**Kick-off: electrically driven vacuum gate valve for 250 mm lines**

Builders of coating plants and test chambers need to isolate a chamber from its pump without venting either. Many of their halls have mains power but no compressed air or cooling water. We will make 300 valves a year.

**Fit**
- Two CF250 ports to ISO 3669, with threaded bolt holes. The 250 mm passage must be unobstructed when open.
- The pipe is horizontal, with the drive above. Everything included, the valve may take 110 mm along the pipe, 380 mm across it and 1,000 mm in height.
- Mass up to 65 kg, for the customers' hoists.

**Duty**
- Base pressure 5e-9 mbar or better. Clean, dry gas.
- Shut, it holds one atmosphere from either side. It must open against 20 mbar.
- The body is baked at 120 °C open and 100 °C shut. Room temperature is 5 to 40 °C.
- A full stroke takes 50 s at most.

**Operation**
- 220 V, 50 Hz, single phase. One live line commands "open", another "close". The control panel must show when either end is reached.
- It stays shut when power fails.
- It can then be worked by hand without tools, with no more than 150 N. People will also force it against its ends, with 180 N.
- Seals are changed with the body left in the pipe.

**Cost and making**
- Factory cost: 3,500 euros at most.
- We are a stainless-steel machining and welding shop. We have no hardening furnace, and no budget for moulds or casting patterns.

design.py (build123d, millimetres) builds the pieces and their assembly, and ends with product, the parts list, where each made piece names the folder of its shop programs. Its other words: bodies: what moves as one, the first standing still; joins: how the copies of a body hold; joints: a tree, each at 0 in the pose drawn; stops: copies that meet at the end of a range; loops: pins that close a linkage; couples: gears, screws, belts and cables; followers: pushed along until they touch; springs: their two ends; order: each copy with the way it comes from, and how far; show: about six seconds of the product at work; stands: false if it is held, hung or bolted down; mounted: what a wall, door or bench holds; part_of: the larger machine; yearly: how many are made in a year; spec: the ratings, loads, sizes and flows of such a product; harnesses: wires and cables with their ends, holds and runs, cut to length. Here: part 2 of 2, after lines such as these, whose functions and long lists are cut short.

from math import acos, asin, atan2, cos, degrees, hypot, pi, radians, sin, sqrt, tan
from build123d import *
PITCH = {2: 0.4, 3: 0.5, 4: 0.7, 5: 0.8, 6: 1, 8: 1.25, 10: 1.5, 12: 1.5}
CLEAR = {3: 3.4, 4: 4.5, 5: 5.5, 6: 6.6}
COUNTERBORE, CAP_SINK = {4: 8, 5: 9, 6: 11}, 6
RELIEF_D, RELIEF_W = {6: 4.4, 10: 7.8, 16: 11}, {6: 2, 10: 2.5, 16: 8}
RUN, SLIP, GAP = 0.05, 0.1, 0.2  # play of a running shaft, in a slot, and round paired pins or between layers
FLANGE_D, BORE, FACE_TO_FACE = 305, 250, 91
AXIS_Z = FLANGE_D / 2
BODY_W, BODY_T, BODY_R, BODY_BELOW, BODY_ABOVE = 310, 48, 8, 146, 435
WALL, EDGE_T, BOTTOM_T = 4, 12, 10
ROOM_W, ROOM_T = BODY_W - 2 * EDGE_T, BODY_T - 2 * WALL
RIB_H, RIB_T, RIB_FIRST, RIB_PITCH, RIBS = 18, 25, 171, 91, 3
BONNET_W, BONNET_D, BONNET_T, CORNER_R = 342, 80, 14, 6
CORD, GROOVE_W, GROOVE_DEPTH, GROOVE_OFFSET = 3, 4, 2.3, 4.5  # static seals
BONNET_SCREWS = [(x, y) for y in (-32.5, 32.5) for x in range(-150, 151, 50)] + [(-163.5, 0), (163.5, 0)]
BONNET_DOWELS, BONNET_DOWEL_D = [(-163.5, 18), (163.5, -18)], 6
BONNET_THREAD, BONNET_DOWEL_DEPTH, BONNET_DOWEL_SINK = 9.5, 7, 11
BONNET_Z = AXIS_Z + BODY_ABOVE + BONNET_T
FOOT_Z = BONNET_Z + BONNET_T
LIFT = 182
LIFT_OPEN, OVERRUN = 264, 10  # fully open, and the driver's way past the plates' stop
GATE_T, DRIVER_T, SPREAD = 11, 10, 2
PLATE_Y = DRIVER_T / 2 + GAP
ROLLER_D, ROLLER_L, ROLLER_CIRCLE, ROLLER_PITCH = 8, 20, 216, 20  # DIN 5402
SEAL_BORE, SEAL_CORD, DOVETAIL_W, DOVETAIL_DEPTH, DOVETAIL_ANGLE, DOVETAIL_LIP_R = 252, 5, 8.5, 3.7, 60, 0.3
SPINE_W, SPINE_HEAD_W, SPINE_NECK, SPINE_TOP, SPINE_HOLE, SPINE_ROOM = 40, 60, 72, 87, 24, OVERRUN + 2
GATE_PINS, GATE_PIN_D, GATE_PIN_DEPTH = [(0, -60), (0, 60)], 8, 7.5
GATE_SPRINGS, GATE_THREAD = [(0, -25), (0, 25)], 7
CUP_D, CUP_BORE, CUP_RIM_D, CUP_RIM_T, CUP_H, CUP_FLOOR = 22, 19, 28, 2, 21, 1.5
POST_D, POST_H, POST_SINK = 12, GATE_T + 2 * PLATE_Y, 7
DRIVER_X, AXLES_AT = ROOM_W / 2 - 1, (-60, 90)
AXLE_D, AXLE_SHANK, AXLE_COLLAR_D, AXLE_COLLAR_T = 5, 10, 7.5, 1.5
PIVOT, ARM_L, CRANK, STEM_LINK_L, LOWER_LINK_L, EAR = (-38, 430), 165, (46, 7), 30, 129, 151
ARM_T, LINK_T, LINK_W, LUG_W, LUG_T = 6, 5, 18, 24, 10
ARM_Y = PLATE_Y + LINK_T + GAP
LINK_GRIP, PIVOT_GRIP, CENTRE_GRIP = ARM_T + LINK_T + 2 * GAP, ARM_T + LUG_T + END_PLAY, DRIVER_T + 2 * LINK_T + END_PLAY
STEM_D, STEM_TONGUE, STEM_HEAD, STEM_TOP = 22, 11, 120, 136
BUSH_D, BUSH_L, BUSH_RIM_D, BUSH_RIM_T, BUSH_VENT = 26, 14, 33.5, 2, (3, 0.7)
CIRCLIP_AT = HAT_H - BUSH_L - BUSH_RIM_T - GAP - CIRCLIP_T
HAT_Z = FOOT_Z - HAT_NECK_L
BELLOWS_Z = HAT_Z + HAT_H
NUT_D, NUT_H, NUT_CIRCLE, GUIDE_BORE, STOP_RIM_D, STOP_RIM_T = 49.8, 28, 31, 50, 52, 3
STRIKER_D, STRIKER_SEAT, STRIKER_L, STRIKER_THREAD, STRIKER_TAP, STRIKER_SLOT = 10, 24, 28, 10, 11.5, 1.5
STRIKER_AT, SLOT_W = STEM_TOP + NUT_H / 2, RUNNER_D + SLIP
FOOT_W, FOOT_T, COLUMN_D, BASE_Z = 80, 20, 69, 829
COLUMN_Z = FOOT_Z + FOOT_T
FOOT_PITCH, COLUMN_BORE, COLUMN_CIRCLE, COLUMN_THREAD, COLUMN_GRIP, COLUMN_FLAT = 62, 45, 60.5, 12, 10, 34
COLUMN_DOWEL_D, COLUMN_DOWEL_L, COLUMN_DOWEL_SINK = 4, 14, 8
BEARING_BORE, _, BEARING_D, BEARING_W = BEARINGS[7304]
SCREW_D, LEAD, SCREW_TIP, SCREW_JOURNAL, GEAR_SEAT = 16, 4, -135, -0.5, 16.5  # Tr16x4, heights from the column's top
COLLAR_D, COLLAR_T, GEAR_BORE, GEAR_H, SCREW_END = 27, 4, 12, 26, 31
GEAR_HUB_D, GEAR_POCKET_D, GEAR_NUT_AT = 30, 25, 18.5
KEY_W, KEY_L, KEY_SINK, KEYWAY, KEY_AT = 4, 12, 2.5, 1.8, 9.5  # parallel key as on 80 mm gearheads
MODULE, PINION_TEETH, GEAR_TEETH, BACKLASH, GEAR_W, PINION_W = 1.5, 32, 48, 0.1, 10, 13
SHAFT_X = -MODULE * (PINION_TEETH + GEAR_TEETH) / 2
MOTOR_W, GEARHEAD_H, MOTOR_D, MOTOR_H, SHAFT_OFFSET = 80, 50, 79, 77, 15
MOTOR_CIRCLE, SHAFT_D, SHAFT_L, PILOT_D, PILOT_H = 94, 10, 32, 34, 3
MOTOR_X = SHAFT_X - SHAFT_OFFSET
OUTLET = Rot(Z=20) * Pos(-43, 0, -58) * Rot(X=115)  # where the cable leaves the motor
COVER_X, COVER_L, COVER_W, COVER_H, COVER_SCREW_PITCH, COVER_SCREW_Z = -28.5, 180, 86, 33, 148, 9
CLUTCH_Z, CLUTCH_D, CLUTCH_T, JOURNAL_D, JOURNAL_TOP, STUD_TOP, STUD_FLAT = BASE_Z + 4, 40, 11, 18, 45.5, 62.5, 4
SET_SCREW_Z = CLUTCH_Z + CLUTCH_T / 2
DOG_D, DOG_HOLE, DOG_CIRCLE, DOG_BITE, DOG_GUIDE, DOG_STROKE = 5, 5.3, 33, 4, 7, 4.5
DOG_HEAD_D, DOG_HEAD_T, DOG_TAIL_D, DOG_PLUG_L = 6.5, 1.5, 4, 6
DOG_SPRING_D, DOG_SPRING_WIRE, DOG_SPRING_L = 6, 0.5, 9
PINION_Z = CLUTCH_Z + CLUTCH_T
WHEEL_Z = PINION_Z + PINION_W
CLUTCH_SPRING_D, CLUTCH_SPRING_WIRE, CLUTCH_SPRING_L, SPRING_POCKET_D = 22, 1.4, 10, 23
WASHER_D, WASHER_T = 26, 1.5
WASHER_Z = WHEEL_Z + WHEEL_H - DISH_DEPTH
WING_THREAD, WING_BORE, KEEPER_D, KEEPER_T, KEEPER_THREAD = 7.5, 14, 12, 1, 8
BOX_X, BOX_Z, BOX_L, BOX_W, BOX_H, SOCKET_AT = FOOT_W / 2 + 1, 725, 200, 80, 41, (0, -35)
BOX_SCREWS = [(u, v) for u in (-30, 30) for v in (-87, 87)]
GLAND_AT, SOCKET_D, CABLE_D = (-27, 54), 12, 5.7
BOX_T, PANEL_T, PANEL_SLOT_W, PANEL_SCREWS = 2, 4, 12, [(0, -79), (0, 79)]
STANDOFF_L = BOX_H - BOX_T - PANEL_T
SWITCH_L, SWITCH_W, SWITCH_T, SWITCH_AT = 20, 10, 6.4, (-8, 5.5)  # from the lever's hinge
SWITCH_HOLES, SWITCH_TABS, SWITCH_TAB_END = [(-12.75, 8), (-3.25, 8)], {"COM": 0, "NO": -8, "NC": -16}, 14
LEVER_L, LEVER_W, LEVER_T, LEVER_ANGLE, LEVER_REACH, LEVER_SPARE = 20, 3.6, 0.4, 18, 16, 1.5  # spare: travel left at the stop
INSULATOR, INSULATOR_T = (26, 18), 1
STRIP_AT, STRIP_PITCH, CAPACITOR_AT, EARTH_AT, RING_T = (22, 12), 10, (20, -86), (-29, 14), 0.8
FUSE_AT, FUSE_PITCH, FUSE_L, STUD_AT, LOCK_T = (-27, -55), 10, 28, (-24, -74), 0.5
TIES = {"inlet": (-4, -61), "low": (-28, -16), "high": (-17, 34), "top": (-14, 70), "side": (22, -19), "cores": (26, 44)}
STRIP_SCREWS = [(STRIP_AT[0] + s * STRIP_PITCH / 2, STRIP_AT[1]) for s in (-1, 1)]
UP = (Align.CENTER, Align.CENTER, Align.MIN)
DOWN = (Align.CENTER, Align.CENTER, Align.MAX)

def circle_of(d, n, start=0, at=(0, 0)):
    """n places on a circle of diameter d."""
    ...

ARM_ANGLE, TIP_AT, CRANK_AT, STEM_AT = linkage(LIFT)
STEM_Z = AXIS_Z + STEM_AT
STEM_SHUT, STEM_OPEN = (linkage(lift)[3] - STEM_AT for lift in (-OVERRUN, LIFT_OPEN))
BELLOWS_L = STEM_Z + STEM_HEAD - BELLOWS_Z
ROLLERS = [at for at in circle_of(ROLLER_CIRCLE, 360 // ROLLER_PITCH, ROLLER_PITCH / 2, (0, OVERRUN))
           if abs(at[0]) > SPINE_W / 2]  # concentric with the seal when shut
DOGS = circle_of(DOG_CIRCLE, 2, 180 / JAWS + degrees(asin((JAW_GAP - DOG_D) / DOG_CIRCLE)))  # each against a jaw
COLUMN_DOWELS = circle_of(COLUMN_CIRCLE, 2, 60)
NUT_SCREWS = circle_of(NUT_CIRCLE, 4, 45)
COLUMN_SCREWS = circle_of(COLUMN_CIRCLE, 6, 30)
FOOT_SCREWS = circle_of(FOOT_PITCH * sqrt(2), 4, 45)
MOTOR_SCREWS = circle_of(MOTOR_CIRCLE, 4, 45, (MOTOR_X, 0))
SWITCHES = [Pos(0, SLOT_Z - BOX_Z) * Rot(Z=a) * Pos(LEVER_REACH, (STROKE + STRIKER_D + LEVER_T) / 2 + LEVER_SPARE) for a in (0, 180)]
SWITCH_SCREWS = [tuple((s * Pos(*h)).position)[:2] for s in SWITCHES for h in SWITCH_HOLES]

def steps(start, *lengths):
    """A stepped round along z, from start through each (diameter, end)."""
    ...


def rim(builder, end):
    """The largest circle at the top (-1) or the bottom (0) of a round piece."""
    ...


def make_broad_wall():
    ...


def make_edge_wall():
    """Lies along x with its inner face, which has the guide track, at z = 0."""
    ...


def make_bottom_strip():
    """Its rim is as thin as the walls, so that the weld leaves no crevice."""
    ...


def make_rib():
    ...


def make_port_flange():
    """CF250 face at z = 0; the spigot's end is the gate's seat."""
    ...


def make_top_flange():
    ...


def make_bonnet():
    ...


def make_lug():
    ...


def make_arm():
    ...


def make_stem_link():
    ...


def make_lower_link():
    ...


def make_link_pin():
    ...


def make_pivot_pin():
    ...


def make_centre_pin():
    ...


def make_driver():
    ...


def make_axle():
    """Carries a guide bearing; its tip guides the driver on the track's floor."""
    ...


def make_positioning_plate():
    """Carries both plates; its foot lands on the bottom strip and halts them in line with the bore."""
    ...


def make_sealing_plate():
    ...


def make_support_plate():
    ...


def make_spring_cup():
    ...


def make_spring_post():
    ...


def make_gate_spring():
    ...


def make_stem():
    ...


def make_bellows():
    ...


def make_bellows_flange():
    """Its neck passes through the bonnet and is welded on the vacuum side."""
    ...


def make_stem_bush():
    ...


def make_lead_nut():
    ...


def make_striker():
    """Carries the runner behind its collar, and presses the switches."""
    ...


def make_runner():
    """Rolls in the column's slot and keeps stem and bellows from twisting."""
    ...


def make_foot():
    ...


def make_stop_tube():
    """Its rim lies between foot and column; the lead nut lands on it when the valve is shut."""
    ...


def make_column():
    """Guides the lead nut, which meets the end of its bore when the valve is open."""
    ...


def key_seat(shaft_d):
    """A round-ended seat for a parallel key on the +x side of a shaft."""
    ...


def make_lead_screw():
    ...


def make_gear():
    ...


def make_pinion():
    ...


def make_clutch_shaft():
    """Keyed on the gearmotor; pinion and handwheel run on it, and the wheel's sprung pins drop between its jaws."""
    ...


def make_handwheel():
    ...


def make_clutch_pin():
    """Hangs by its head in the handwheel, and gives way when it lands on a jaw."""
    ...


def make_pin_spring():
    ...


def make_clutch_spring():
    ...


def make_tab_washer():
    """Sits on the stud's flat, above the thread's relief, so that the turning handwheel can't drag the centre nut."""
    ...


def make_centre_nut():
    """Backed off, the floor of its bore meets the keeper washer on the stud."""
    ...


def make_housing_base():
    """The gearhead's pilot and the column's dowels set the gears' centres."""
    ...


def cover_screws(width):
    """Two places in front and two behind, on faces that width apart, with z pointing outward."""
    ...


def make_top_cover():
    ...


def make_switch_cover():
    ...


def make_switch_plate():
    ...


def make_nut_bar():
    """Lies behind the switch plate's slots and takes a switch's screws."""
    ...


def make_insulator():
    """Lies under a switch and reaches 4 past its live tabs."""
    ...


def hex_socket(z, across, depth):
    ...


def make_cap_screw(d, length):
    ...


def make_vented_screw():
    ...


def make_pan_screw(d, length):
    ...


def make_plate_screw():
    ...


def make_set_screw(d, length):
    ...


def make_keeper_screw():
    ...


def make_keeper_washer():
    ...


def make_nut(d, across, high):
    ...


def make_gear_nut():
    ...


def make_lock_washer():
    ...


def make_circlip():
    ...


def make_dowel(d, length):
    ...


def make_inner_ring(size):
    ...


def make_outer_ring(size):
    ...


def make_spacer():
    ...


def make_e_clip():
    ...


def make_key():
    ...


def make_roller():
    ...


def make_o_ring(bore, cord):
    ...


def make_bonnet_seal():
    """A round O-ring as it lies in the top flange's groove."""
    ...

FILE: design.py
def make_gearmotor():
    with BuildPart() as p:
        with BuildSketch():
            RectangleRounded(MOTOR_W, MOTOR_W, CORNER_R)
        extrude(amount=-GEARHEAD_H)
        Cylinder(MOTOR_D / 2, GEARHEAD_H + MOTOR_H, align=DOWN)
        fillet(rim(p, 0), 4)
        with Locations((SHAFT_OFFSET, 0)):
            Cylinder((PILOT_D - RUN) / 2, PILOT_H, align=UP)
            Hole((SHAFT_D + RUN) / 2, 20)
        with Locations(OUTLET):
            Cylinder(4.5, 10, align=DOWN)
        with PolarLocations(MOTOR_CIRCLE / 2, 4, 45):
            Hole(CLEAR[5] / 2)
    return p.part


def make_motor_shaft():
    with BuildPart() as p:
        steps(-20, (SHAFT_D, SHAFT_L))
        add(key_seat(SHAFT_D), mode=Mode.SUBTRACT)
    return p.part


def make_switch():
    with BuildPart() as p:
        with Locations(SWITCH_AT):
            Box(SWITCH_L, SWITCH_W, SWITCH_T)
        with Locations(*SWITCH_HOLES):
            Hole(1.2)
        with Locations(*[(u, SWITCH_TAB_END - 2) for u in SWITCH_TABS.values()]):
            Box(0.6, 4, 3)
        Cylinder(1 + RUN / 2, LEVER_W + SLIP, mode=Mode.SUBTRACT)
    return p.part


def make_switch_lever():
    with BuildPart() as p:
        Cylinder(1, LEVER_W)
        Box(LEVER_L, LEVER_T, LEVER_W, rotation=(0, 0, LEVER_ANGLE), align=(Align.MAX, Align.CENTER, Align.CENTER))
    return p.part


def make_terminal_strip():
    with BuildPart() as p:
        Box(28, 18, 7, align=UP)
        with GridLocations(STRIP_PITCH, 0, 3, 1):
            Box(4, 18, 13, align=UP)
        with GridLocations(STRIP_PITCH, 0, 2, 1):
            Hole(CLEAR[3] / 2)
    return p.part


def make_fuse_holder():
    with BuildPart() as p:
        Box(2 * FUSE_PITCH, FUSE_L, 12, align=UP)
        with Locations((0, 0, 12)):
            CounterBoreHole(CLEAR[3] / 2, 3, 10)
    return p.part


def make_capacitor():
    with BuildPart() as p:
        Box(10, 10, 2, align=UP)
        Hole(CLEAR[3] / 2)
        with Locations((0, 5 + 37 / 2)):
            Box(14, 37, 25, align=UP)
    return p.part


def make_standoff():
    with BuildPart() as p:
        add(hex_socket(STANDOFF_L, 5.5, STANDOFF_L))
        Cylinder(1.5, PANEL_T, align=DOWN)
        with Locations((0, 0, STANDOFF_L)):
            Hole(1.5, 8)
    return p.part


def make_gland():
    with BuildPart() as p:
        steps(-8, (12, 5.5), (16.7, 22))
        fillet(rim(p, -1), 4)
        add(hex_socket(3.5, 15, 3.5))
        Hole(CABLE_D / 2)
    return p.part


def make_socket():
    with BuildPart() as p:
        steps(-8, (SOCKET_D, 0), (16, 2), (SOCKET_D, 10))
    return p.part


def make_plug():
    with BuildPart() as p:
        steps(3, (15, 14), (11, 26), (15, 40), (12, 43), (14, 50))
        Hole(SOCKET_D / 2, 10)
        with Locations((0, 0, 50)):
            Hole(3.5, 8)
    return p.part


# ---------------------------------------------------------------- places

SIDES = [Location(), Rot(Z=180)]  # what stands in front stands behind too, half a turn round
FRONT = Pos(Z=AXIS_Z) * Rot(X=90)  # x across, y up from the bore's axis, z out of the front port
GATE = FRONT * Pos(0, LIFT)
GATE_FACE = GATE * Pos(Z=PLATE_Y + GATE_T)
FLIP = Rot(Y=180)
STEM = Pos(Z=STEM_Z)
SCREW_TURN = ((BASE_Z + SCREW_TIP - STEM_Z - STEM_TOP) / LEAD + 0.5) % 1  # its thread lies in the nut's
SCREW = Pos(Z=BASE_Z) * Rot(Z=(int(SCREW_TURN * GEAR_TEETH) + 0.5) * 360 / GEAR_TEETH)
SHAFT = Pos(SHAFT_X, 0)
KEYED = SHAFT * Rot(Z=90)  # the set screw faces its hole in the base
DOG_HEADS = SHAFT * Pos(Z=WHEEL_Z + DOG_GUIDE)
STRIKER = STEM * Pos(STRIKER_SEAT, 0, STRIKER_AT) * Rot(Y=90)
PANEL = Location(Plane.YZ.offset(BOX_X + PANEL_T)) * Pos(0, BOX_Z)
LEVERS = [PANEL * at * Pos(Z=INSULATOR_T + SWITCH_T / 2) for at in SWITCHES]
LID = PANEL * Pos(Z=STANDOFF_L + BOX_T)
STUD = LID * Pos(*STUD_AT) * FLIP
AXLES = [GATE * Pos(s * DRIVER_X, y) * Rot(Y=90 * s) for s in (-1, 1) for y in AXLES_AT]
LINK_PINS, PIVOT_PINS = ([side * FRONT * Pos(*at, ARM_Y + ARM_T) * FLIP for side in SIDES for at in places] for places in ((CRANK_AT, TIP_AT), (PIVOT,)))
CENTRE_PINS = [FRONT * Pos(0, y, PLATE_Y + LINK_T) * FLIP for y in (STEM_AT, LIFT + EAR)]
CLIPS = [at * Pos(Z=grip) * Rot(Z=90) for pins, grip in ((LINK_PINS, LINK_GRIP), (PIVOT_PINS, PIVOT_GRIP), (CENTRE_PINS, CENTRE_GRIP)) for at in pins]


def link_place(start, end):
    return FRONT * Pos(*start, PLATE_Y) * Rot(Z=degrees(atan2(end[1] - start[1], end[0] - start[0])))


def placed(piece, frame, places):
    """Copies of a piece at points of a frame."""
    return [frame * Pos(*at) * piece for at in places]


def paired(piece, place):
    return [side * place * piece for side in SIDES]


if __name__ == "__main__":
    rib, axle, link_pin, centre_pin, e_clip, key = make_rib(), make_axle(), make_link_pin(), make_centre_pin(), make_e_clip(), make_key()
    column_screw, cover_screw, box_screw = make_cap_screw(4, 20), make_pan_screw(4, 8), make_pan_screw(3, 6)
    assembly = Compound(children=[
        *paired(make_broad_wall(), FRONT * Pos(Z=ROOM_T / 2)),  # Broad wall
        *paired(make_edge_wall(), Pos(ROOM_W / 2, 0, AXIS_Z) * Rot(Y=-90)),  # Edge wall
        Pos(Z=AXIS_Z - BODY_BELOW + BOTTOM_T / 2) * make_bottom_strip(),  # Bottom strip-1
        *[side * Pos(0, -(BODY_T + RIB_T) / 2, AXIS_Z + RIB_FIRST + i * RIB_PITCH) * rib for side in SIDES for i in range(RIBS)],  # Rib
        *paired(make_port_flange(), FRONT * Pos(Z=FACE_TO_FACE / 2)),  # Port flange
        Pos(Z=BONNET_Z) * make_top_flange(),  # Top flange-1
        Pos(Z=BONNET_Z - GROOVE_DEPTH / 2) * make_bonnet_seal(),  # Bonnet O-ring-1
        *placed(make_dowel(BONNET_DOWEL_D, 16), Pos(Z=BONNET_Z - BONNET_DOWEL_SINK), BONNET_DOWELS),  # Bonnet dowel
        Pos(Z=FOOT_Z) * make_bonnet(),  # Bonnet-1
        *placed(make_cap_screw(6, 16), Pos(Z=BONNET_Z - BONNET_T + CAP_SINK) * FLIP, BONNET_SCREWS),  # Bonnet screw
        *paired(make_lug(), FRONT * Pos(*PIVOT, ARM_Y - GAP - LUG_T)),  # Lug
        *paired(make_arm(), FRONT * Pos(*PIVOT, ARM_Y) * Rot(Z=ARM_ANGLE)),  # Arm
        *paired(make_stem_link(), link_place((0, STEM_AT), CRANK_AT)),  # Stem link
        *paired(make_lower_link(), link_place((0, LIFT + EAR), TIP_AT)),  # Lower link
        *[at * link_pin for at in LINK_PINS],  # Link pin
        *[at * make_pivot_pin() for at in PIVOT_PINS],  # Pivot pin
        *[at * centre_pin for at in CENTRE_PINS],  # Centre pin
        *[at * e_clip for at in CLIPS],  # E-clip
        GATE * make_driver(),  # Driver-1
        *[at * axle for at in AXLES],  # Axle
        *[at * Pos(Z=AXLE_COLLAR_T) * make_inner_ring(625) for at in AXLES],  # Guide bearing inner
        *[at * Pos(Z=AXLE_COLLAR_T) * make_outer_ring(625) for at in AXLES],  # Guide bearing outer
        GATE * make_positioning_plate(),  # Positioning plate-1
        *placed(make_dowel(GATE_PIN_D, 24), GATE * Pos(Z=-12), GATE_PINS),  # Locating pin
        *placed(make_roller(), GATE, [(x, y, s * ROLLER_D / 2) for s in (-1, 1) for x, y in ROLLERS]),  # Roller
        GATE * Pos(Z=-PLATE_Y) * make_sealing_plate(),  # Sealing plate-1
        GATE * Pos(Z=DOVETAIL_DEPTH - SEAL_CORD / 2 - PLATE_Y - GATE_T) * make_o_ring(SEAL_BORE, SEAL_CORD),  # Gate O-ring-1
        GATE * Pos(Z=PLATE_Y) * FLIP * make_support_plate(),  # Support plate-1
        *placed(make_spring_cup(), GATE_FACE, GATE_SPRINGS),  # Spring cup
        *placed(make_gate_spring(), GATE_FACE * Pos(Z=CUP_FLOOR - CUP_H), GATE_SPRINGS),  # Gate spring
        *placed(make_spring_post(), GATE_FACE, GATE_SPRINGS),  # Spring post
        *placed(make_vented_screw(), GATE_FACE * Pos(Z=-POST_SINK), GATE_SPRINGS),  # Vented screw
        Pos(Z=HAT_Z) * make_bellows_flange(),  # Bellows flange-1
        Pos(Z=BELLOWS_Z - BUSH_L) * make_stem_bush(),  # Stem bush-1
        Pos(Z=HAT_Z + CIRCLIP_AT) * make_circlip(),  # Circlip-1
        Pos(Z=BELLOWS_Z) * make_bellows(),  # Bellows-1
        STEM * make_stem(),  # Stem-1
        STEM * Pos(Z=STRIKER_AT) * make_lead_nut(),  # Lead nut-1
        *placed(make_cap_screw(4, 35), STEM * Pos(Z=STEM_TOP + NUT_H), NUT_SCREWS),  # Nut screw
        STRIKER * make_striker(),  # Striker-1
        STRIKER * make_runner(),  # Runner-1
        Pos(Z=COLUMN_Z) * make_foot(),  # Foot-1
        *placed(make_cap_screw(6, 25), Pos(Z=COLUMN_Z - CAP_SINK), FOOT_SCREWS),  # Foot screw
        Pos(Z=COLUMN_Z) * make_stop_tube(),  # Stop tube-1
        Pos(Z=COLUMN_Z) * make_column(),  # Column-1
        *placed(column_screw, Pos(Z=COLUMN_Z - COLUMN_GRIP) * FLIP, COLUMN_SCREWS),  # Column screw
        *placed(column_screw, Pos(Z=BASE_Z + COLUMN_GRIP), COLUMN_SCREWS),  # Column screw
        *placed(make_dowel(COLUMN_DOWEL_D, COLUMN_DOWEL_L), Pos(Z=BASE_Z - COLUMN_DOWEL_SINK), COLUMN_DOWELS),  # Column dowel
        SCREW * make_lead_screw(),  # Lead screw-1
        *[Pos(Z=BASE_Z - i * BEARING_W) * make_inner_ring(7304) for i in (2, 1)],  # Screw bearing inner
        *[Pos(Z=BASE_Z - i * BEARING_W) * make_outer_ring(7304) for i in (2, 1)],  # Screw bearing outer
        SCREW * Pos(GEAR_BORE / 2 - KEY_SINK, 0, KEY_AT) * key,  # Key-1
        SCREW * make_gear(),  # Gear-1
        SCREW * Pos(Z=GEAR_NUT_AT) * make_gear_nut(),  # Gear nut-1
        Pos(Z=BASE_Z) * make_housing_base(),  # Housing base-1
        Pos(MOTOR_X, 0, BASE_Z) * make_gearmotor(),  # Gearmotor-1
        KEYED * Pos(Z=BASE_Z) * make_motor_shaft(),  # Gearmotor shaft-1
        *placed(make_cap_screw(5, 60), Pos(Z=BASE_Z - GEARHEAD_H) * Rot(X=180), MOTOR_SCREWS),  # Motor screw
        KEYED * Pos(SHAFT_D / 2 - KEY_SINK, 0, BASE_Z + KEY_AT) * key,  # Key-2
        KEYED * Pos(Z=CLUTCH_Z) * make_clutch_shaft(),  # Clutch shaft-1
        KEYED * Pos(SHAFT_D / 2 - KEY_SINK + KEY_W + 12, 0, SET_SCREW_Z) * Rot(Y=90) * make_set_screw(4, 12),  # Set screw-1
        SHAFT * Pos(Z=PINION_Z) * make_pinion(),  # Pinion-1
        SHAFT * Pos(Z=WHEEL_Z) * make_clutch_spring(),  # Clutch spring-1
        SHAFT * Pos(Z=WHEEL_Z) * make_handwheel(),  # Handwheel-1
        *placed(make_clutch_pin(), DOG_HEADS, DOGS),  # Clutch pin
        *placed(make_pin_spring(), DOG_HEADS * Pos(Z=DOG_HEAD_T), DOGS),  # Pin spring
        *placed(make_set_screw(8, DOG_PLUG_L), DOG_HEADS * Pos(Z=DOG_HEAD_T + DOG_SPRING_L + DOG_PLUG_L), DOGS),  # Spring screw
        KEYED * Pos(Z=WASHER_Z) * make_tab_washer(),  # Tab washer-1
        SHAFT * Pos(Z=WASHER_Z + WASHER_T) * make_centre_nut(),  # Centre nut-1
        KEYED * Pos(Z=CLUTCH_Z + STUD_TOP) * make_keeper_washer(),  # Keeper washer-1
        KEYED * Pos(Z=CLUTCH_Z + STUD_TOP + KEEPER_T) * make_keeper_screw(),  # Keeper screw-1
        Pos(COVER_X, 0, BASE_Z + COVER_H) * FLIP * make_top_cover(),  # Top cover-1
        *[Pos(Z=BASE_Z) * at * cover_screw for at in cover_screws(COVER_W)],  # Cover screw
        *placed(make_spacer(), PANEL * Pos(Z=COLUMN_FLAT - BOX_X - PANEL_T), PANEL_SCREWS),  # Spacer
        PANEL * make_switch_plate(),  # Switch plate-1
        *placed(make_plate_screw(), PANEL, PANEL_SCREWS),  # Plate screw
        *[PANEL * at * make_insulator() for at in SWITCHES],  # Insulator
        *[at * make_switch() for at in LEVERS],  # Limit switch
        *[at * make_switch_lever() for at in LEVERS],  # Switch lever
        *[PANEL * at * Pos(Z=-PANEL_T) * make_nut_bar() for at in SWITCHES],  # Nut bar
        *placed(make_pan_screw(2, 16), PANEL * Pos(Z=INSULATOR_T + SWITCH_T), SWITCH_SCREWS),  # Switch screw
        PANEL * Pos(*STRIP_AT) * make_terminal_strip(),  # Terminal strip-1
        *placed(make_pan_screw(3, 10), PANEL * Pos(Z=7), STRIP_SCREWS),  # Strip screw
        PANEL * Pos(*CAPACITOR_AT) * make_capacitor(),  # Capacitor-1
        PANEL * Pos(*FUSE_AT) * make_fuse_holder(),  # Fuse holder-1
        PANEL * Pos(*EARTH_AT, 2 * RING_T + LOCK_T) * make_pan_screw(4, 6),  # Earth screw-1
        *[at * make_lock_washer() for at in (PANEL * Pos(*EARTH_AT, 2 * RING_T), STUD * Pos(Z=BOX_T + RING_T))],  # Lock washer
        STUD * make_dowel(4, 8),  # Earth stud-1
        STUD * Pos(Z=BOX_T + RING_T + LOCK_T) * make_nut(4, 7, 3.2),  # Earth nut-1
        PANEL * Pos(*GLAND_AT) * make_gland(),  # Gland-1
        *placed(make_standoff(), PANEL, BOX_SCREWS),  # Standoff
        LID * Rot(Z=-90) * FLIP * make_switch_cover(),  # Switch cover-1
        *placed(box_screw, LID, BOX_SCREWS),  # Box screw
        *placed(box_screw, PANEL * Pos(Z=2), [CAPACITOR_AT, FUSE_AT]),  # Box screw
        LID * Pos(*SOCKET_AT) * make_socket(),  # Socket-1
        LID * Pos(*SOCKET_AT, -BOX_T) * FLIP * make_nut(SOCKET_D, 18, 6),  # Socket nut-1
        LID * Pos(*SOCKET_AT) * make_plug(),  # Plug-1
    ])


# ---------------------------------------------------------------- product

def made(material, finish, *names):
    return {n: {"folder": n.lower().replace(" ", "_"), "material": material, "finish": finish} for n in names}


def thread(male, d, pitch, start, end):
    return {"male": male, "d": d, "pitch": pitch, "from": [0, 0, start], "to": [0, 0, end]}


def copies(name, last, first=1):
    return [f"{name}-{i}" for i in range(first, last + 1)]


def point(frame, *at):
    return list((frame * Pos(*at)).position) if at else list(frame.position)


def joint(name, kind, on, moves, at, axis, **more):
    return {"name": name, "type": kind, "on": on, "moves": moves, "at": at, "axis": axis, **more}


def put(names, way=None, travel=40, **more):
    return {"put": [names] if isinstance(names, str) else names, **({"from": way, "travel": travel} if way else {}), **more}


def group(name, *steps):
    return {"group": name, "steps": list(steps)}


RIGHT, LEFT, BEHIND, BEFORE, ABOVE, BELOW = [1, 0, 0], [-1, 0, 0], [0, 1, 0], [0, -1, 0], [0, 0, 1], [0, 0, -1]
STEM_PER_DEGREE = LEAD / 360 * PINION_TEETH / GEAR_TEETH
SHUT, OPEN = STEM_SHUT / STEM_PER_DEGREE, STEM_OPEN / STEM_PER_DEGREE  # degrees of the handwheel; clockwise shuts
CLUTCH_LIFT = CLUTCH_Z + STUD_TOP - WASHER_Z - WASHER_T - WING_THREAD
NUT_BACK = 360 * CLUTCH_LIFT / PITCH[10]
MOTOR = "reversible gearmotor 220 V 25 W with thermal protector, 80 mm frame, 36:1, 36 rpm, 5.5 N m"
SWITCH = "microswitch with hinge lever, changeover, 250 V 5 A, 20 x 10 x 6.4"
DRY_BEARING = "ball bearing 625, 5 x 16 x 5, open, without grease, WS2 film, for vacuum"
SCREW_BEARING = "angular contact ball bearing 7304 B, 20 x 52 x 15, for universal matching"  # the two stand back to back
FKM = {"material": "rubber FKM", "finish": "black rubber"}
A2 = {"material": "stainless steel 304", "finish": "stainless steel"}
HARD = {"material": "stainless steel 440C", "finish": "stainless steel"}

# Arms and links are cut from aged plate (H1025); lead screw and clutch pins are heat-treated bar
PIECES = {
    **made("stainless steel 304", "stainless steel", "Broad wall", "Edge wall", "Bottom strip", "Rib", "Port flange", "Top flange", "Bonnet",
           "Lug", "Driver", "Positioning plate", "Sealing plate", "Support plate", "Spring cup", "Spring post", "Stem", "Bellows flange",
           "Striker", "Tab washer", "Column"),
    **made("stainless steel 17-4PH", "stainless steel", "Arm", "Stem link", "Lower link"),
    **made("stainless spring steel 301", "stainless steel", "Gate spring", "Clutch spring", "Pin spring"),
    **made("stainless steel 316L", "stainless steel", "Bellows"),
    **made("bronze CuAl10", "bronze", "Link pin", "Pivot pin", "Centre pin", "Axle", "Runner"),
    **made("bronze CuSn12", "bronze", "Stem bush", "Lead nut"),
    **made("alloy steel 42CrMo4", "blackened steel", "Lead screw", "Clutch pin"),
    **made("steel C45", "blackened steel", "Gear", "Pinion", "Clutch shaft"),
    **made("aluminium 6061-T6", "aluminium", "Foot", "Stop tube", "Housing base", "Switch plate", "Nut bar"),
    **made("aluminium 6061-T6", "black paint", "Handwheel", "Centre nut"),
    **made("PC V0", "black plastic", "Insulator"),
    **made("steel DC01", "white paint", "Top cover", "Switch cover"),
    **{name: {"bought": size, **A2} for name, size in {
        "Bonnet screw": "ISO4762 M6x16", "Foot screw": "ISO4762 M6x25", "Column screw": "ISO4762 M4x20", "Nut screw": "ISO4762 M4x35",
        "Spring screw": "ISO4026 M8x6", "Motor screw": "ISO4762 M5x60", "Set screw": "ISO4026 M4x12", "Plate screw": "ISO10642 M4x16",
        "Cover screw": "ISO7045 M4x8", "Box screw": "ISO7045 M3x6", "Switch screw": "ISO7045 M2x16", "Strip screw": "ISO7045 M3x10",
        "Earth screw": "ISO7045 M4x6", "Gear nut": "ISO7040 M10", "Socket nut": "ISO4035 M12x1", "E-clip": "DIN6799 8",
        "Keeper screw": "ISO7380 M4x8", "Keeper washer": "large washer ISO 7093 M4", "Column dowel": "ISO2338 4x14",
        "Earth nut": "ISO4032 M4", "Lock washer": "DIN137 M4", "Bonnet dowel": "ISO2338 6x16", "Spacer": "spacer 8 x 4.5 x 7"}.items()},
    "Vented screw": {"bought": "vented socket cap screw M5 x 20, for vacuum", **A2, "threads": [thread(True, 5, PITCH[5], 0, -20)]},
    "Earth stud": {"bought": "STUD M4x8"},
    "Key": {"bought": "parallel key DIN 6885 A 4x4x12", "material": "steel C45", "finish": "steel"},
    "Circlip": {"bought": "circlip DIN 472 34x1.5", "material": "stainless spring steel 301", "finish": "stainless steel", "flexible": True},
    "Locating pin": {"bought": "hardened dowel ISO 8734 8x24", **HARD},
    "Roller": {"bought": f"hardened cylindrical roller DIN 5402 {ROLLER_D}x{ROLLER_L}", **HARD},
    "Guide bearing inner": {"bought": DRY_BEARING, **HARD},
    "Guide bearing outer": {"bought": DRY_BEARING, **HARD},
    "Screw bearing inner": {"bought": SCREW_BEARING, "finish": "steel", "grams": 50},
    "Screw bearing outer": {"bought": SCREW_BEARING, "finish": "steel", "grams": 100},
    "Gate O-ring": {"bought": "FKM O-ring, bore 252, cord 5, 60 Shore A", **FKM},
    "Bonnet O-ring": {"bought": "FKM O-ring, bore 218, cord 3", **FKM},
    "Gearmotor": {"bought": MOTOR, "finish": "black paint", "grams": 2300},
    "Gearmotor shaft": {"bought": MOTOR, "finish": "steel", "grams": 30},
    "Limit switch": {"bought": SWITCH, "finish": "black plastic", "material": "PBT-GF30 V0", "grams": 2},
    "Switch lever": {"bought": SWITCH, **A2, "grams": 0.3},
    "Terminal strip": {"bought": "screw terminal strip, 3 poles, 400 V 10 A", "finish": "white plastic", "material": "PA6 V0", "grams": 8},
    "Capacitor": {"bought": "motor run capacitor 2 uF 450 V, with leads", "finish": "black plastic", "material": "PBT-GF30 V0", "grams": 20},
    "Fuse holder": {"bought": "covered holder with two 5 x 20 fuses, T 0.5 A 250 V", "finish": "black plastic", "material": "PA6 V0", "grams": 8},
    "Gland": {"bought": "GLAND M12", "finish": "black plastic", "material": "PA6 V0"},
    "Standoff": {"bought": "hexagon standoff M3 x 35, male and female", **A2,
                 "threads": [thread(True, 3, 0.5, 0, -PANEL_T), thread(False, 3, 0.5, STANDOFF_L, STANDOFF_L - 8)]},
    "Socket": {"bought": "round panel connector, 5 poles and earth, 250 V 5 A", "finish": "chrome", "grams": 8,
               "threads": [thread(True, SOCKET_D, 1, 0, -8), thread(True, SOCKET_D, 1, 2, 10)]},
    "Plug": {"bought": "round cable connector, 5 poles and earth, 250 V 5 A", "finish": "chrome", "grams": 20,
             "threads": [thread(False, SOCKET_D, 1, 3, 10)]},
}
PIECES["Lead nut"]["threads"] = [{"male": False, "d": 6, "pitch": 1, "from": [STRIKER_SEAT, 0, 0], "to": [STRIKER_SEAT - STRIKER_TAP, 0, 0]}]
PIECES["Striker"]["threads"] = [thread(True, 6, 1, -RELIEF_W[6], -STRIKER_THREAD)]
PIECES["Clutch shaft"]["threads"] = [thread(True, 10, 1.5, JOURNAL_TOP + 2.5, STUD_TOP)]
PIECES["Centre nut"]["threads"] = [thread(False, 10, 1.5, 0, WING_THREAD)]


def switch_end(i):
    at = LEVERS[i - 1] * Pos(0, SWITCH_TAB_END)
    return {"on": f"Limit switch-{i}", "by": "solder", "at": point(at, SWITCH_TABS["NO"], 0), "out": (ABOVE, BELOW)[i - 1],
            "pins": {name: point(at, u, 0) for name, u in SWITCH_TABS.items()}}


def strip_end(way):
    return {"on": "Terminal strip-1", "by": "ferrule", "at": point(PANEL * Pos(*STRIP_AT), 0, 9 * way[2], 4), "out": way,
            "row": BEHIND, "pitch": STRIP_PITCH, "fitted_in_place": True}


def fuse_end(way):
    return {"on": "Fuse holder-1", "by": "solder", "at": point(PANEL * Pos(*FUSE_AT), 0, FUSE_L / 2 * way[2], 5), "out": way,
            "row": BEHIND, "pitch": FUSE_PITCH}


def earth_end(layer, way):
    return {"on": "Earth screw-1", "by": "ring M4", "at": point(PANEL, *EARTH_AT, layer * RING_T), "out": way, "row": RIGHT, "fitted_in_place": True}


def ties(**heights):
    """Cable ties through the switch plate, with the height of each bundle's middle."""
    return {name: {"tie": "Switch plate-1", "at": point(PANEL, *TIES[name], high), "along": ABOVE} for name, high in heights.items()}


def led(*places):
    return [point(PANEL, *at) for at in places]


def wires(*rows):
    return [[net, start, end, f"0.5 mm2 {colour}", 0.3] for net, start, end, colour in rows]


LEAD_OUT = Plane(Pos(MOTOR_X, 0, BASE_Z) * OUTLET)
CORES = [("N", "blue", "load.1"), ("U", "black", "load.2"), ("Z", "grey", "load.3"), ("PE", "green-yellow", "earth.1")]
MOTOR_HARNESS = {
    "name": "Motor", "after": "Plate screw-1",
    "ends": {"motor": {"on": "Gearmotor-1", "by": "lead", "at": LEAD_OUT.origin, "out": LEAD_OUT.z_dir},
             "jacket": {"by": "strip", "at": point(PANEL, *GLAND_AT, 23), "along": RIGHT},
             "load": strip_end(ABOVE), "earth": earth_end(1, ABOVE)},
    "holds": {"gland": {"by": "Gland-1", "at": point(PANEL, *GLAND_AT, 7), "along": RIGHT}, **ties(cores=2.6)},
    "runs": [["motor", 215, [-102, -36, 758], [-83, -46, 743], [-26, -47, 727], [9, -42, 750], "gland", 16, "jacket"],
             ["jacket", 92, *led((-10, 58, 29), (22, 64, 16), (26, 58, 4)), "cores", 20, "load"], ["jacket", 82, *led((-29, 40, 30), (-30, 14, 24), (-30, 30, 14)), "earth"]],
    "cables": [{"kind": "4x0.5 cable", "d": CABLE_D, "from": "motor", "to": "jacket",
                "cores": [[net, str(i), str(i), colour, 0.3] for i, (net, colour, _) in enumerate(CORES, 1)]}],
    "wires": wires(*[(net, f"jacket.{i}", end, colour) for i, (net, colour, end) in enumerate(CORES, 1)]),
}
# Socket: 1 neutral, 2 open, 3 shut, 4 and 5 position lamps, 6 earth.
# Each live passes a fuse and a limit switch; pressed, this cuts the winding and feeds the lamp.
CONTROL_HARNESS = {
    "name": "Control", "after": "Plate screw-1",
    "ends": {"socket": {"on": "Socket-1", "by": "solder", "at": point(LID, *SOCKET_AT, -8), "out": LEFT,
                        "pins": {str(i): point(LID, *at, -8) for i, at in enumerate(circle_of(7, 6, at=SOCKET_AT), 1)}},
             "capacitor": {"on": "Capacitor-1", "by": "lead", "at": point(PANEL * Pos(*CAPACITOR_AT), 0, 42, 14), "out": ABOVE, "row": BEHIND, "pitch": 5},
             "open": switch_end(1), "shut": switch_end(2), "feed": strip_end(BELOW), "earth": earth_end(0, BELOW),
             "live": fuse_end(BELOW), "fused": fuse_end(ABOVE),
             "lid": {"on": "Earth stud-1", "by": "ring M4", "at": point(STUD, 0, 0, BOX_T), "out": ABOVE, "row": LEFT, "fitted_in_place": True}},
    "holds": ties(inlet=3.2, low=2.3, high=2, top=2, side=2.5),
    "runs": [["socket", 95, *led((2, -55, 22), (0, -84, 16)), "inlet", 70, *led((-15, -42, 14), (-24, -32, 10)), "low"],
             ["low", 70, "high", 38, "top", 49, *led((-3, 87, 4)), "open"],
             ["inlet", 28, "shut"], ["inlet", 55, *led((10, -38, 4)), "side", 18, "feed"], ["side", 30, "capacitor"],
             ["inlet", 50, *led((-14, -84, 6)), "live"], ["low", 26, "fused"], ["low", 20, "earth"], ["low", 92, *led((-28, -38, 22)), "lid"]],
    "wires": wires(("N", "socket.1", "feed.1", "blue"), ("PE", "socket.6", "lid.1", "green-yellow"), ("PE", "lid.1", "earth.1", "green-yellow"),
                   ("L_OPEN", "socket.2", "live.1", "brown"), ("L_SHUT", "socket.3", "live.2", "red"),
                   ("F_OPEN", "fused.1", "open.COM", "brown"), ("U", "open.NC", "feed.2", "black"), ("LAMP_OPEN", "open.NO", "socket.4", "white"),
                   ("F_SHUT", "fused.2", "shut.COM", "red"), ("Z", "shut.NC", "feed.3", "grey"), ("LAMP_SHUT", "shut.NO", "socket.5", "orange"),
                   ("U", "capacitor.1", "feed.2", "black"), ("Z", "capacitor.2", "feed.3", "grey")),
}

PAIR, ROLLER_PAIRS = (1, 2), len(ROLLERS)
product = {
    "name": "Motor-driven UHV gate valve DN250 CF",
    "yearly": 300,
    "pieces": PIECES,
    # Rollers and runner roll, and link pins turn freely in both eyes; each is listed with one body
    "bodies": {
        "frame": ["Broad wall-1"],
        "motor": ["Gearmotor shaft-1", "Key-2", "Clutch shaft-1", "Set screw-1", "Keeper washer-1", "Keeper screw-1"],
        "pinion": ["Pinion-1", "Clutch spring-1"],
        "handwheel": ["Handwheel-1", *copies("Pin spring", 2), *copies("Spring screw", 2)],
        **{f"dog {i}": [f"Clutch pin-{i}"] for i in PAIR},
        "washer": ["Tab washer-1"],
        "centre nut": ["Centre nut-1"],
        "screw": ["Lead screw-1", "Key-1", "Gear-1", "Gear nut-1", *copies("Screw bearing inner", 2)],
        "stem": ["Stem-1", "Lead nut-1", *copies("Nut screw", 4), "Striker-1", "Runner-1", "Centre pin-1", "E-clip-7"],
        **{f"arm {i}": [f"Arm-{i}", *copies("Link pin", 2 * i, 2 * i - 1), *copies("E-clip", 2 * i, 2 * i - 1), f"Pivot pin-{i}", f"E-clip-{4 + i}"] for i in PAIR},
        **{f"stem link {i}": [f"Stem link-{i}"] for i in PAIR},
        **{f"lower link {i}": [f"Lower link-{i}"] for i in PAIR},
        "driver": ["Driver-1", *copies("Axle", 4), *copies("Guide bearing inner", 4), *copies("Roller", 2 * ROLLER_PAIRS), "Centre pin-2", "E-clip-8"],
        **{f"roller {i}": [f"Guide bearing outer-{i}"] for i in range(1, 5)},
        "carrier": ["Positioning plate-1", *copies("Locating pin", 2)],
        "sealing plate": ["Sealing plate-1", "Gate O-ring-1", *copies("Spring post", 2), *copies("Vented screw", 2)],
        "support plate": ["Support plate-1", *copies("Spring cup", 2), *copies("Gate spring", 2)],
        **{f"lever {i}": [f"Switch lever-{i}"] for i in PAIR},
    },
    "joins": [
        # Outside the vacuum, the drive's screws, the set screw and the striker take threadlocker, which is not listed
        # TIG: the shell right through from outside, with argon behind, and dressed flush; then the flanges from inside; ribs stitched last
        *[[f"Broad wall-{i}", other, "weld"] for i in PAIR
          for other in (f"Port flange-{i}", "Edge wall-1", "Edge wall-2", "Bottom strip-1", "Top flange-1", *copies("Rib", 3 * i, 3 * i - 2))],
        *[[f"Edge wall-{i}", other, "weld"] for i in PAIR for other in ("Bottom strip-1", "Top flange-1")],
        *[[other, "Bonnet-1", "weld"] for other in ("Lug-1", "Lug-2", "Bellows flange-1")],
        ["Bellows-1", "Bellows flange-1", "weld"],  # microplasma, edge to lip; its like weld to the stem stands under springs
        ["Circlip-1", "Bellows flange-1", "snap"],
        ["Earth stud-1", "Switch cover-1", "press"],
        *[[f"{pin}-{i}", seat, "press"] for i in PAIR for pin, seat in (
            ("Bonnet dowel", "Top flange-1"), ("Locating pin", "Positioning plate-1"), ("Column dowel", "Column-1"), ("Screw bearing inner", "Lead screw-1"))],
        *[[f"Axle-{i}", other, "press"] for i in range(1, 5) for other in ("Driver-1", f"Guide bearing inner-{i}")],
        ["Gate O-ring-1", "Sealing plate-1", "snap"],  # pushed past the dovetail's lips
    ],
    "joints": [
        # Clutched in, motor shaft, pinion and handwheel turn as one; with the centre nut backed off, the motor shaft is free.
        # The nut goes home at any angle: pins that land on a jaw drop into the next gap when the motor starts.
        joint("drive", "hinge", "frame", "pinion", [SHAFT_X, 0, BASE_Z], ABOVE, range=[SHUT, OPEN]),
        joint("centre nut", "screw", "motor", "centre nut", [SHAFT_X, 0, WASHER_Z], ABOVE, range=[0, NUT_BACK], pitch=PITCH[10]),
        joint("washer", "slide", "motor", "washer", [SHAFT_X, 0, WASHER_Z], ABOVE, range=[0, CLUTCH_LIFT]),
        joint("freewheel", "hinge", "pinion", "motor", [SHAFT_X, 0, PINION_Z], ABOVE, after={"centre nut": NUT_BACK}),
        joint("clutch", "slide", "pinion", "handwheel", [SHAFT_X, 0, WHEEL_Z], ABOVE, range=[0, CLUTCH_LIFT]),
        *[joint(f"dog {i}", "slide", "handwheel", f"dog {i}", point(DOG_HEADS, *at), ABOVE, range=[0, DOG_STROKE]) for i, at in zip(PAIR, DOGS)],
        joint("screw", "hinge", "frame", "screw", point(SCREW), ABOVE),
        joint("stem", "slide", "frame", "stem", point(STEM), ABOVE, range=[STEM_SHUT, STEM_OPEN]),
        joint("gate", "slide", "frame", "driver", point(GATE), ABOVE, range=[-LIFT - OVERRUN, LIFT_OPEN - LIFT]),
        *[joint(f"{name} {i}", "hinge", on.format(i), f"{name} {i}", point(side * FRONT, *at, ARM_Y), BEHIND) for i, side in zip(PAIR, SIDES)
          for name, on, at in (("arm", "frame", PIVOT), ("stem link", "arm {}", CRANK_AT), ("lower link", "arm {}", TIP_AT))],
        # A guide bearing has play in its track, and idles until the gate leans on one flank
        *[joint(f"roller {i}", "hinge", "driver", f"roller {i}", point(at), RIGHT) for i, at in enumerate(AXLES, 1)],
        joint("overrun", "slide", "driver", "carrier", point(GATE), ABOVE, range=[0, SPINE_ROOM]),
        joint("seal", "slide", "carrier", "sealing plate", point(GATE), BEHIND, range=[0, SPREAD]),
        joint("brace", "slide", "carrier", "support plate", point(GATE), BEFORE, range=[0, SPREAD]),
        *[joint(f"lever {i}", "hinge", "frame", f"lever {i}", point(at), LEFT, range=[0, LEVER_ANGLE]) for i, at in zip(PAIR, LEVERS)],
    ],
    "loops": [{"between": [f"{name} {i}", other], "at": point(side * FRONT, 0, y, PLATE_Y), "axis": BEHIND} for i, side in zip(PAIR, SIDES)
              for name, other, y in (("stem link", "stem", STEM_AT), ("lower link", "driver", LIFT + EAR))],
    "couples": [{"follows": "screw", "drive": "drive", "ratio": -PINION_TEETH / GEAR_TEETH, "between": ["Gear-1", "Pinion-1"]},
                {"follows": "stem", "drive": "screw", "ratio": -LEAD / 360, "between": ["Lead nut-1", "Lead screw-1"]}],

    "followers": [{"joint": "overrun", "between": ["Positioning plate-1", "Bottom strip-1"], "toward": -1},
                  {"joint": "seal", "between": ["Sealing plate-1", "Roller-1"], "toward": -1},
                  {"joint": "brace", "between": ["Support plate-1", f"Roller-{ROLLER_PAIRS + 1}"], "toward": -1},
                  {"joint": "washer", "between": ["Tab washer-1", "Centre nut-1"], "toward": 1},
                  {"joint": "clutch", "between": ["Handwheel-1", "Tab washer-1"], "toward": 1},
                  *[{"joint": f"dog {i}", "between": [f"Clutch pin-{i}", "Clutch shaft-1"], "toward": -1} for i in PAIR],
                  *[{"joint": f"lever {i}", "between": [f"Switch lever-{i}", "Striker-1"], "toward": -1} for i in PAIR]],
    "stops": [*[{"joint": "stem", "at": at, "between": ["Lead nut-1", stop]} for at, stop in ((STEM_SHUT, "Stop tube-1"), (STEM_OPEN, "Column-1"))],
              {"joint": "centre nut", "at": NUT_BACK, "between": ["Centre nut-1", "Keeper washer-1"]}],
    "springs": [
        {"copy": "Bellows-1", "from": ["frame", [0, 0, BELLOWS_Z]], "to": ["stem", [0, 0, BELLOWS_Z + BELLOWS_L]]},
        {"copy": "Clutch spring-1", "from": ["pinion", [SHAFT_X, 0, WHEEL_Z]], "to": ["handwheel", [SHAFT_X, 0, WHEEL_Z + CLUTCH_SPRING_L]]},
        *[{"copy": f"Pin spring-{i}", "from": [f"dog {i}", point(DOG_HEADS, *at, DOG_HEAD_T)],
           "to": ["handwheel", point(DOG_HEADS, *at, DOG_HEAD_T + DOG_SPRING_L)]} for i, at in zip(PAIR, DOGS)],
        *[{"copy": f"Gate spring-{i}", "from": ["support plate", point(GATE_FACE, *at, CUP_FLOOR - CUP_H)],
           "to": ["sealing plate", point(GATE_FACE, *at, -CUP_RIM_T)]} for i, at in zip(PAIR, GATE_SPRINGS)],
    ],
    # The head goes into the body fully open, and the earth lugs go on before their washers
    "order": [
        put("Broad wall-2"), put("Edge wall-1", RIGHT), put("Edge wall-2", LEFT), put("Broad wall-1", BEFORE), put("Bottom strip-1", BELOW),
        put("Top flange-1", ABOVE), put("Port flange-2", BEHIND), put("Port flange-1", BEFORE), put(copies("Rib", 6, 4), BEHIND), put(copies("Rib", 3), BEFORE),
        put(copies("Bonnet dowel", 2), ABOVE), put("Bonnet O-ring-1", ABOVE),
        group(
            "head",
            put("Bonnet-1"), put(copies("Lug", 2), BELOW),
            group("bellows unit", put("Bellows flange-1"), put("Stem bush-1", BELOW, 70), put("Circlip-1", BELOW, 70), put("Bellows-1", ABOVE),
                  put("Stem-1", ABOVE, 140), put("Stem link-1", BELOW), put("Stem link-2", BELOW), put("Centre pin-1", BEFORE), put("E-clip-7", BELOW)),
            put("@bellows unit", ABOVE, 60),
            group("column", put("Column-1"), put(copies("Column dowel", 2), ABOVE), put("Lead nut-1", BELOW, 150), put("Runner-1", RIGHT),
                  put("Striker-1", RIGHT), put("Stop tube-1", BELOW, 70), put("Foot-1", BELOW), put(copies("Column screw", 6), BELOW)),
            put("@column", ABOVE, 170), put(copies("Nut screw", 4), ABOVE, 110), put(copies("Foot screw", 4), ABOVE),
            group("spindle", put("Lead screw-1"), *[put([f"Screw bearing inner-{i}", f"Screw bearing outer-{i}"], ABOVE, 70) for i in PAIR]),
            put("@spindle", ABOVE, 140, lead=LEAD, at=point(SCREW)),
            group("motor", put(["Gearmotor-1", "Gearmotor shaft-1"]), put("Key-2", BEHIND), put("Housing base-1", ABOVE, 80),
                  put(copies("Motor screw", 4), BELOW, 140), put("Clutch shaft-1", ABOVE), put("Set screw-1", BEHIND)),
            put("@motor", ABOVE, 170), put(copies("Column screw", 12, 7), ABOVE),
            put("Key-1", path=[5 * Plane(SCREW).x_dir, [0, 0, 40]]), put("Gear-1", ABOVE), put("Gear nut-1", ABOVE), put("Pinion-1", ABOVE, 60),
            put("Top cover-1", ABOVE, 80), put(copies("Cover screw", 2), BEFORE), put(copies("Cover screw", 4, 3), BEHIND),
            put("Clutch spring-1", ABOVE, 50),
            group("handwheel", put("Handwheel-1"), *[put(copies(name, 2), ABOVE, 60) for name in ("Clutch pin", "Pin spring", "Spring screw")]),
            put("@handwheel", ABOVE, 70), *[put(f"{name}-1", ABOVE) for name in ("Tab washer", "Centre nut", "Keeper washer", "Keeper screw")],
            group("gate", put("Sealing plate-1"), put("Gate O-ring-1", BEHIND),
                  group("carrier", put("Positioning plate-1"), put(copies("Locating pin", 2), BEFORE)), put("@carrier", BEFORE),
                  group("driver", put("Driver-1"), put(copies("Axle", 2), LEFT), put(copies("Axle", 4, 3), RIGHT),
                        *[put([f"Guide bearing inner-{i}", f"Guide bearing outer-{i}"], LEFT if i < 3 else RIGHT) for i in range(1, 5)]),
                  put("@driver", BEFORE), put(copies("Roller", ROLLER_PAIRS), BEFORE), put(copies("Roller", 2 * ROLLER_PAIRS, ROLLER_PAIRS + 1), BEFORE),
                  put("Support plate-1", BEFORE),
                  *[put(copies(name, 2), BEFORE) for name in ("Spring cup", "Gate spring", "Spring post", "Vented screw")],
                  put("Lower link-1", BEFORE), put("Lower link-2", BEHIND), put("Centre pin-2", BEFORE), put("E-clip-8", BELOW, 10)),
            put("Arm-1", BEFORE), put("Arm-2", BEHIND), put("@gate", BELOW),
            put([*copies("Link pin", 2), "Pivot pin-1"], BEFORE), put([*copies("Link pin", 4, 3), "Pivot pin-2"], BEHIND), put(copies("E-clip", 6), BELOW, 12),
            group("switch plate", put("Switch plate-1"), put(copies("Insulator", 2), RIGHT), *[put([f"Limit switch-{i}", f"Switch lever-{i}"], RIGHT) for i in PAIR],
                  put(["Terminal strip-1", "Capacitor-1", "Fuse holder-1", "Lock washer-1", "Gland-1", *copies("Standoff", 4)], RIGHT),
                  put(copies("Nut bar", 2), LEFT),
                  put([*copies("Switch screw", 4), *copies("Strip screw", 2), *copies("Box screw", 6, 5), "Earth screw-1"], RIGHT)),
            put(copies("Spacer", 2), RIGHT), put("@switch plate", RIGHT), put(copies("Plate screw", 2), RIGHT),
            group("switch cover", put("Switch cover-1"), put(["Earth stud-1", "Socket-1"], RIGHT), put(["Lock washer-2", "Socket nut-1"], LEFT),
                  put("Earth nut-1", LEFT)),
            put("@switch cover", RIGHT, 45), put(copies("Box screw", 4), RIGHT), put("Plug-1", RIGHT),
        ),
        put("@head", ABOVE, 430), put(copies("Bonnet screw", 16, 15), BELOW, 25),
        put(copies("Bonnet screw", 7), path=[[0, 0, -25], [0, -40, 0]]), put(copies("Bonnet screw", 14, 8), path=[[0, 0, -25], [0, 40, 0]]),
    ],
    "show": [{"move": {"drive": SHUT}, "seconds": 2.5}, {"move": {"drive": OPEN}, "seconds": 3}, {"move": {"drive": 0}, "seconds": 1}],
    "harnesses": [MOTOR_HARNESS, CONTROL_HARNESS],
    "stands": False,
    "mounted": copies("Port flange", 2),
    "part_of": "vacuum system",
    "spec": {
        "mates": [[f"Port flange-{i}", "CF250 flange", [0, way[1] * FACE_TO_FACE / 2, AXIS_Z], way] for i, way in zip(PAIR, (BEFORE, BEHIND))],
        # The watts are the motor's output, of about 65 drawn; shut, the valve bakes at 120 C only
        "size": [BONNET_W, None, 900], "grams": 55000, "volts": 220, "watts": 25, "mbar": 1.3e-9, "bake_c": 150,
        "vacuum": [*copies("Broad wall", 2), *copies("Edge wall", 2), *copies("Port flange", 2), "Bottom strip-1", "Top flange-1", "Bonnet-1",
                   "Bellows flange-1", "Bellows-1", "Stem-1"],
        # The shut gate holds 1 bar either way, but opens against 30 mbar at most
        "flows": [{"of": "air", "bar": 1, "in": [0, -BODY_T / 2, AXIS_Z], "out": [0, BODY_T / 2, AXIS_Z],
                   "open": {"drive": OPEN}, "shut": {"drive": SHUT}, "bore": BORE}],
        # The newtons are the peak on the roller ramps; the rest of the travel lifts 150
        "work": [{"drive": "drive", "by": "motor", "out": "gate", "travel": LIFT_OPEN + OVERRUN, "newtons": 1100, "rated": 5500}],
        "loads": [{"joint": "drive", "newton_metres": 10}],  # a hand's full force on the wheel; the motor gives 5.5
    },
}
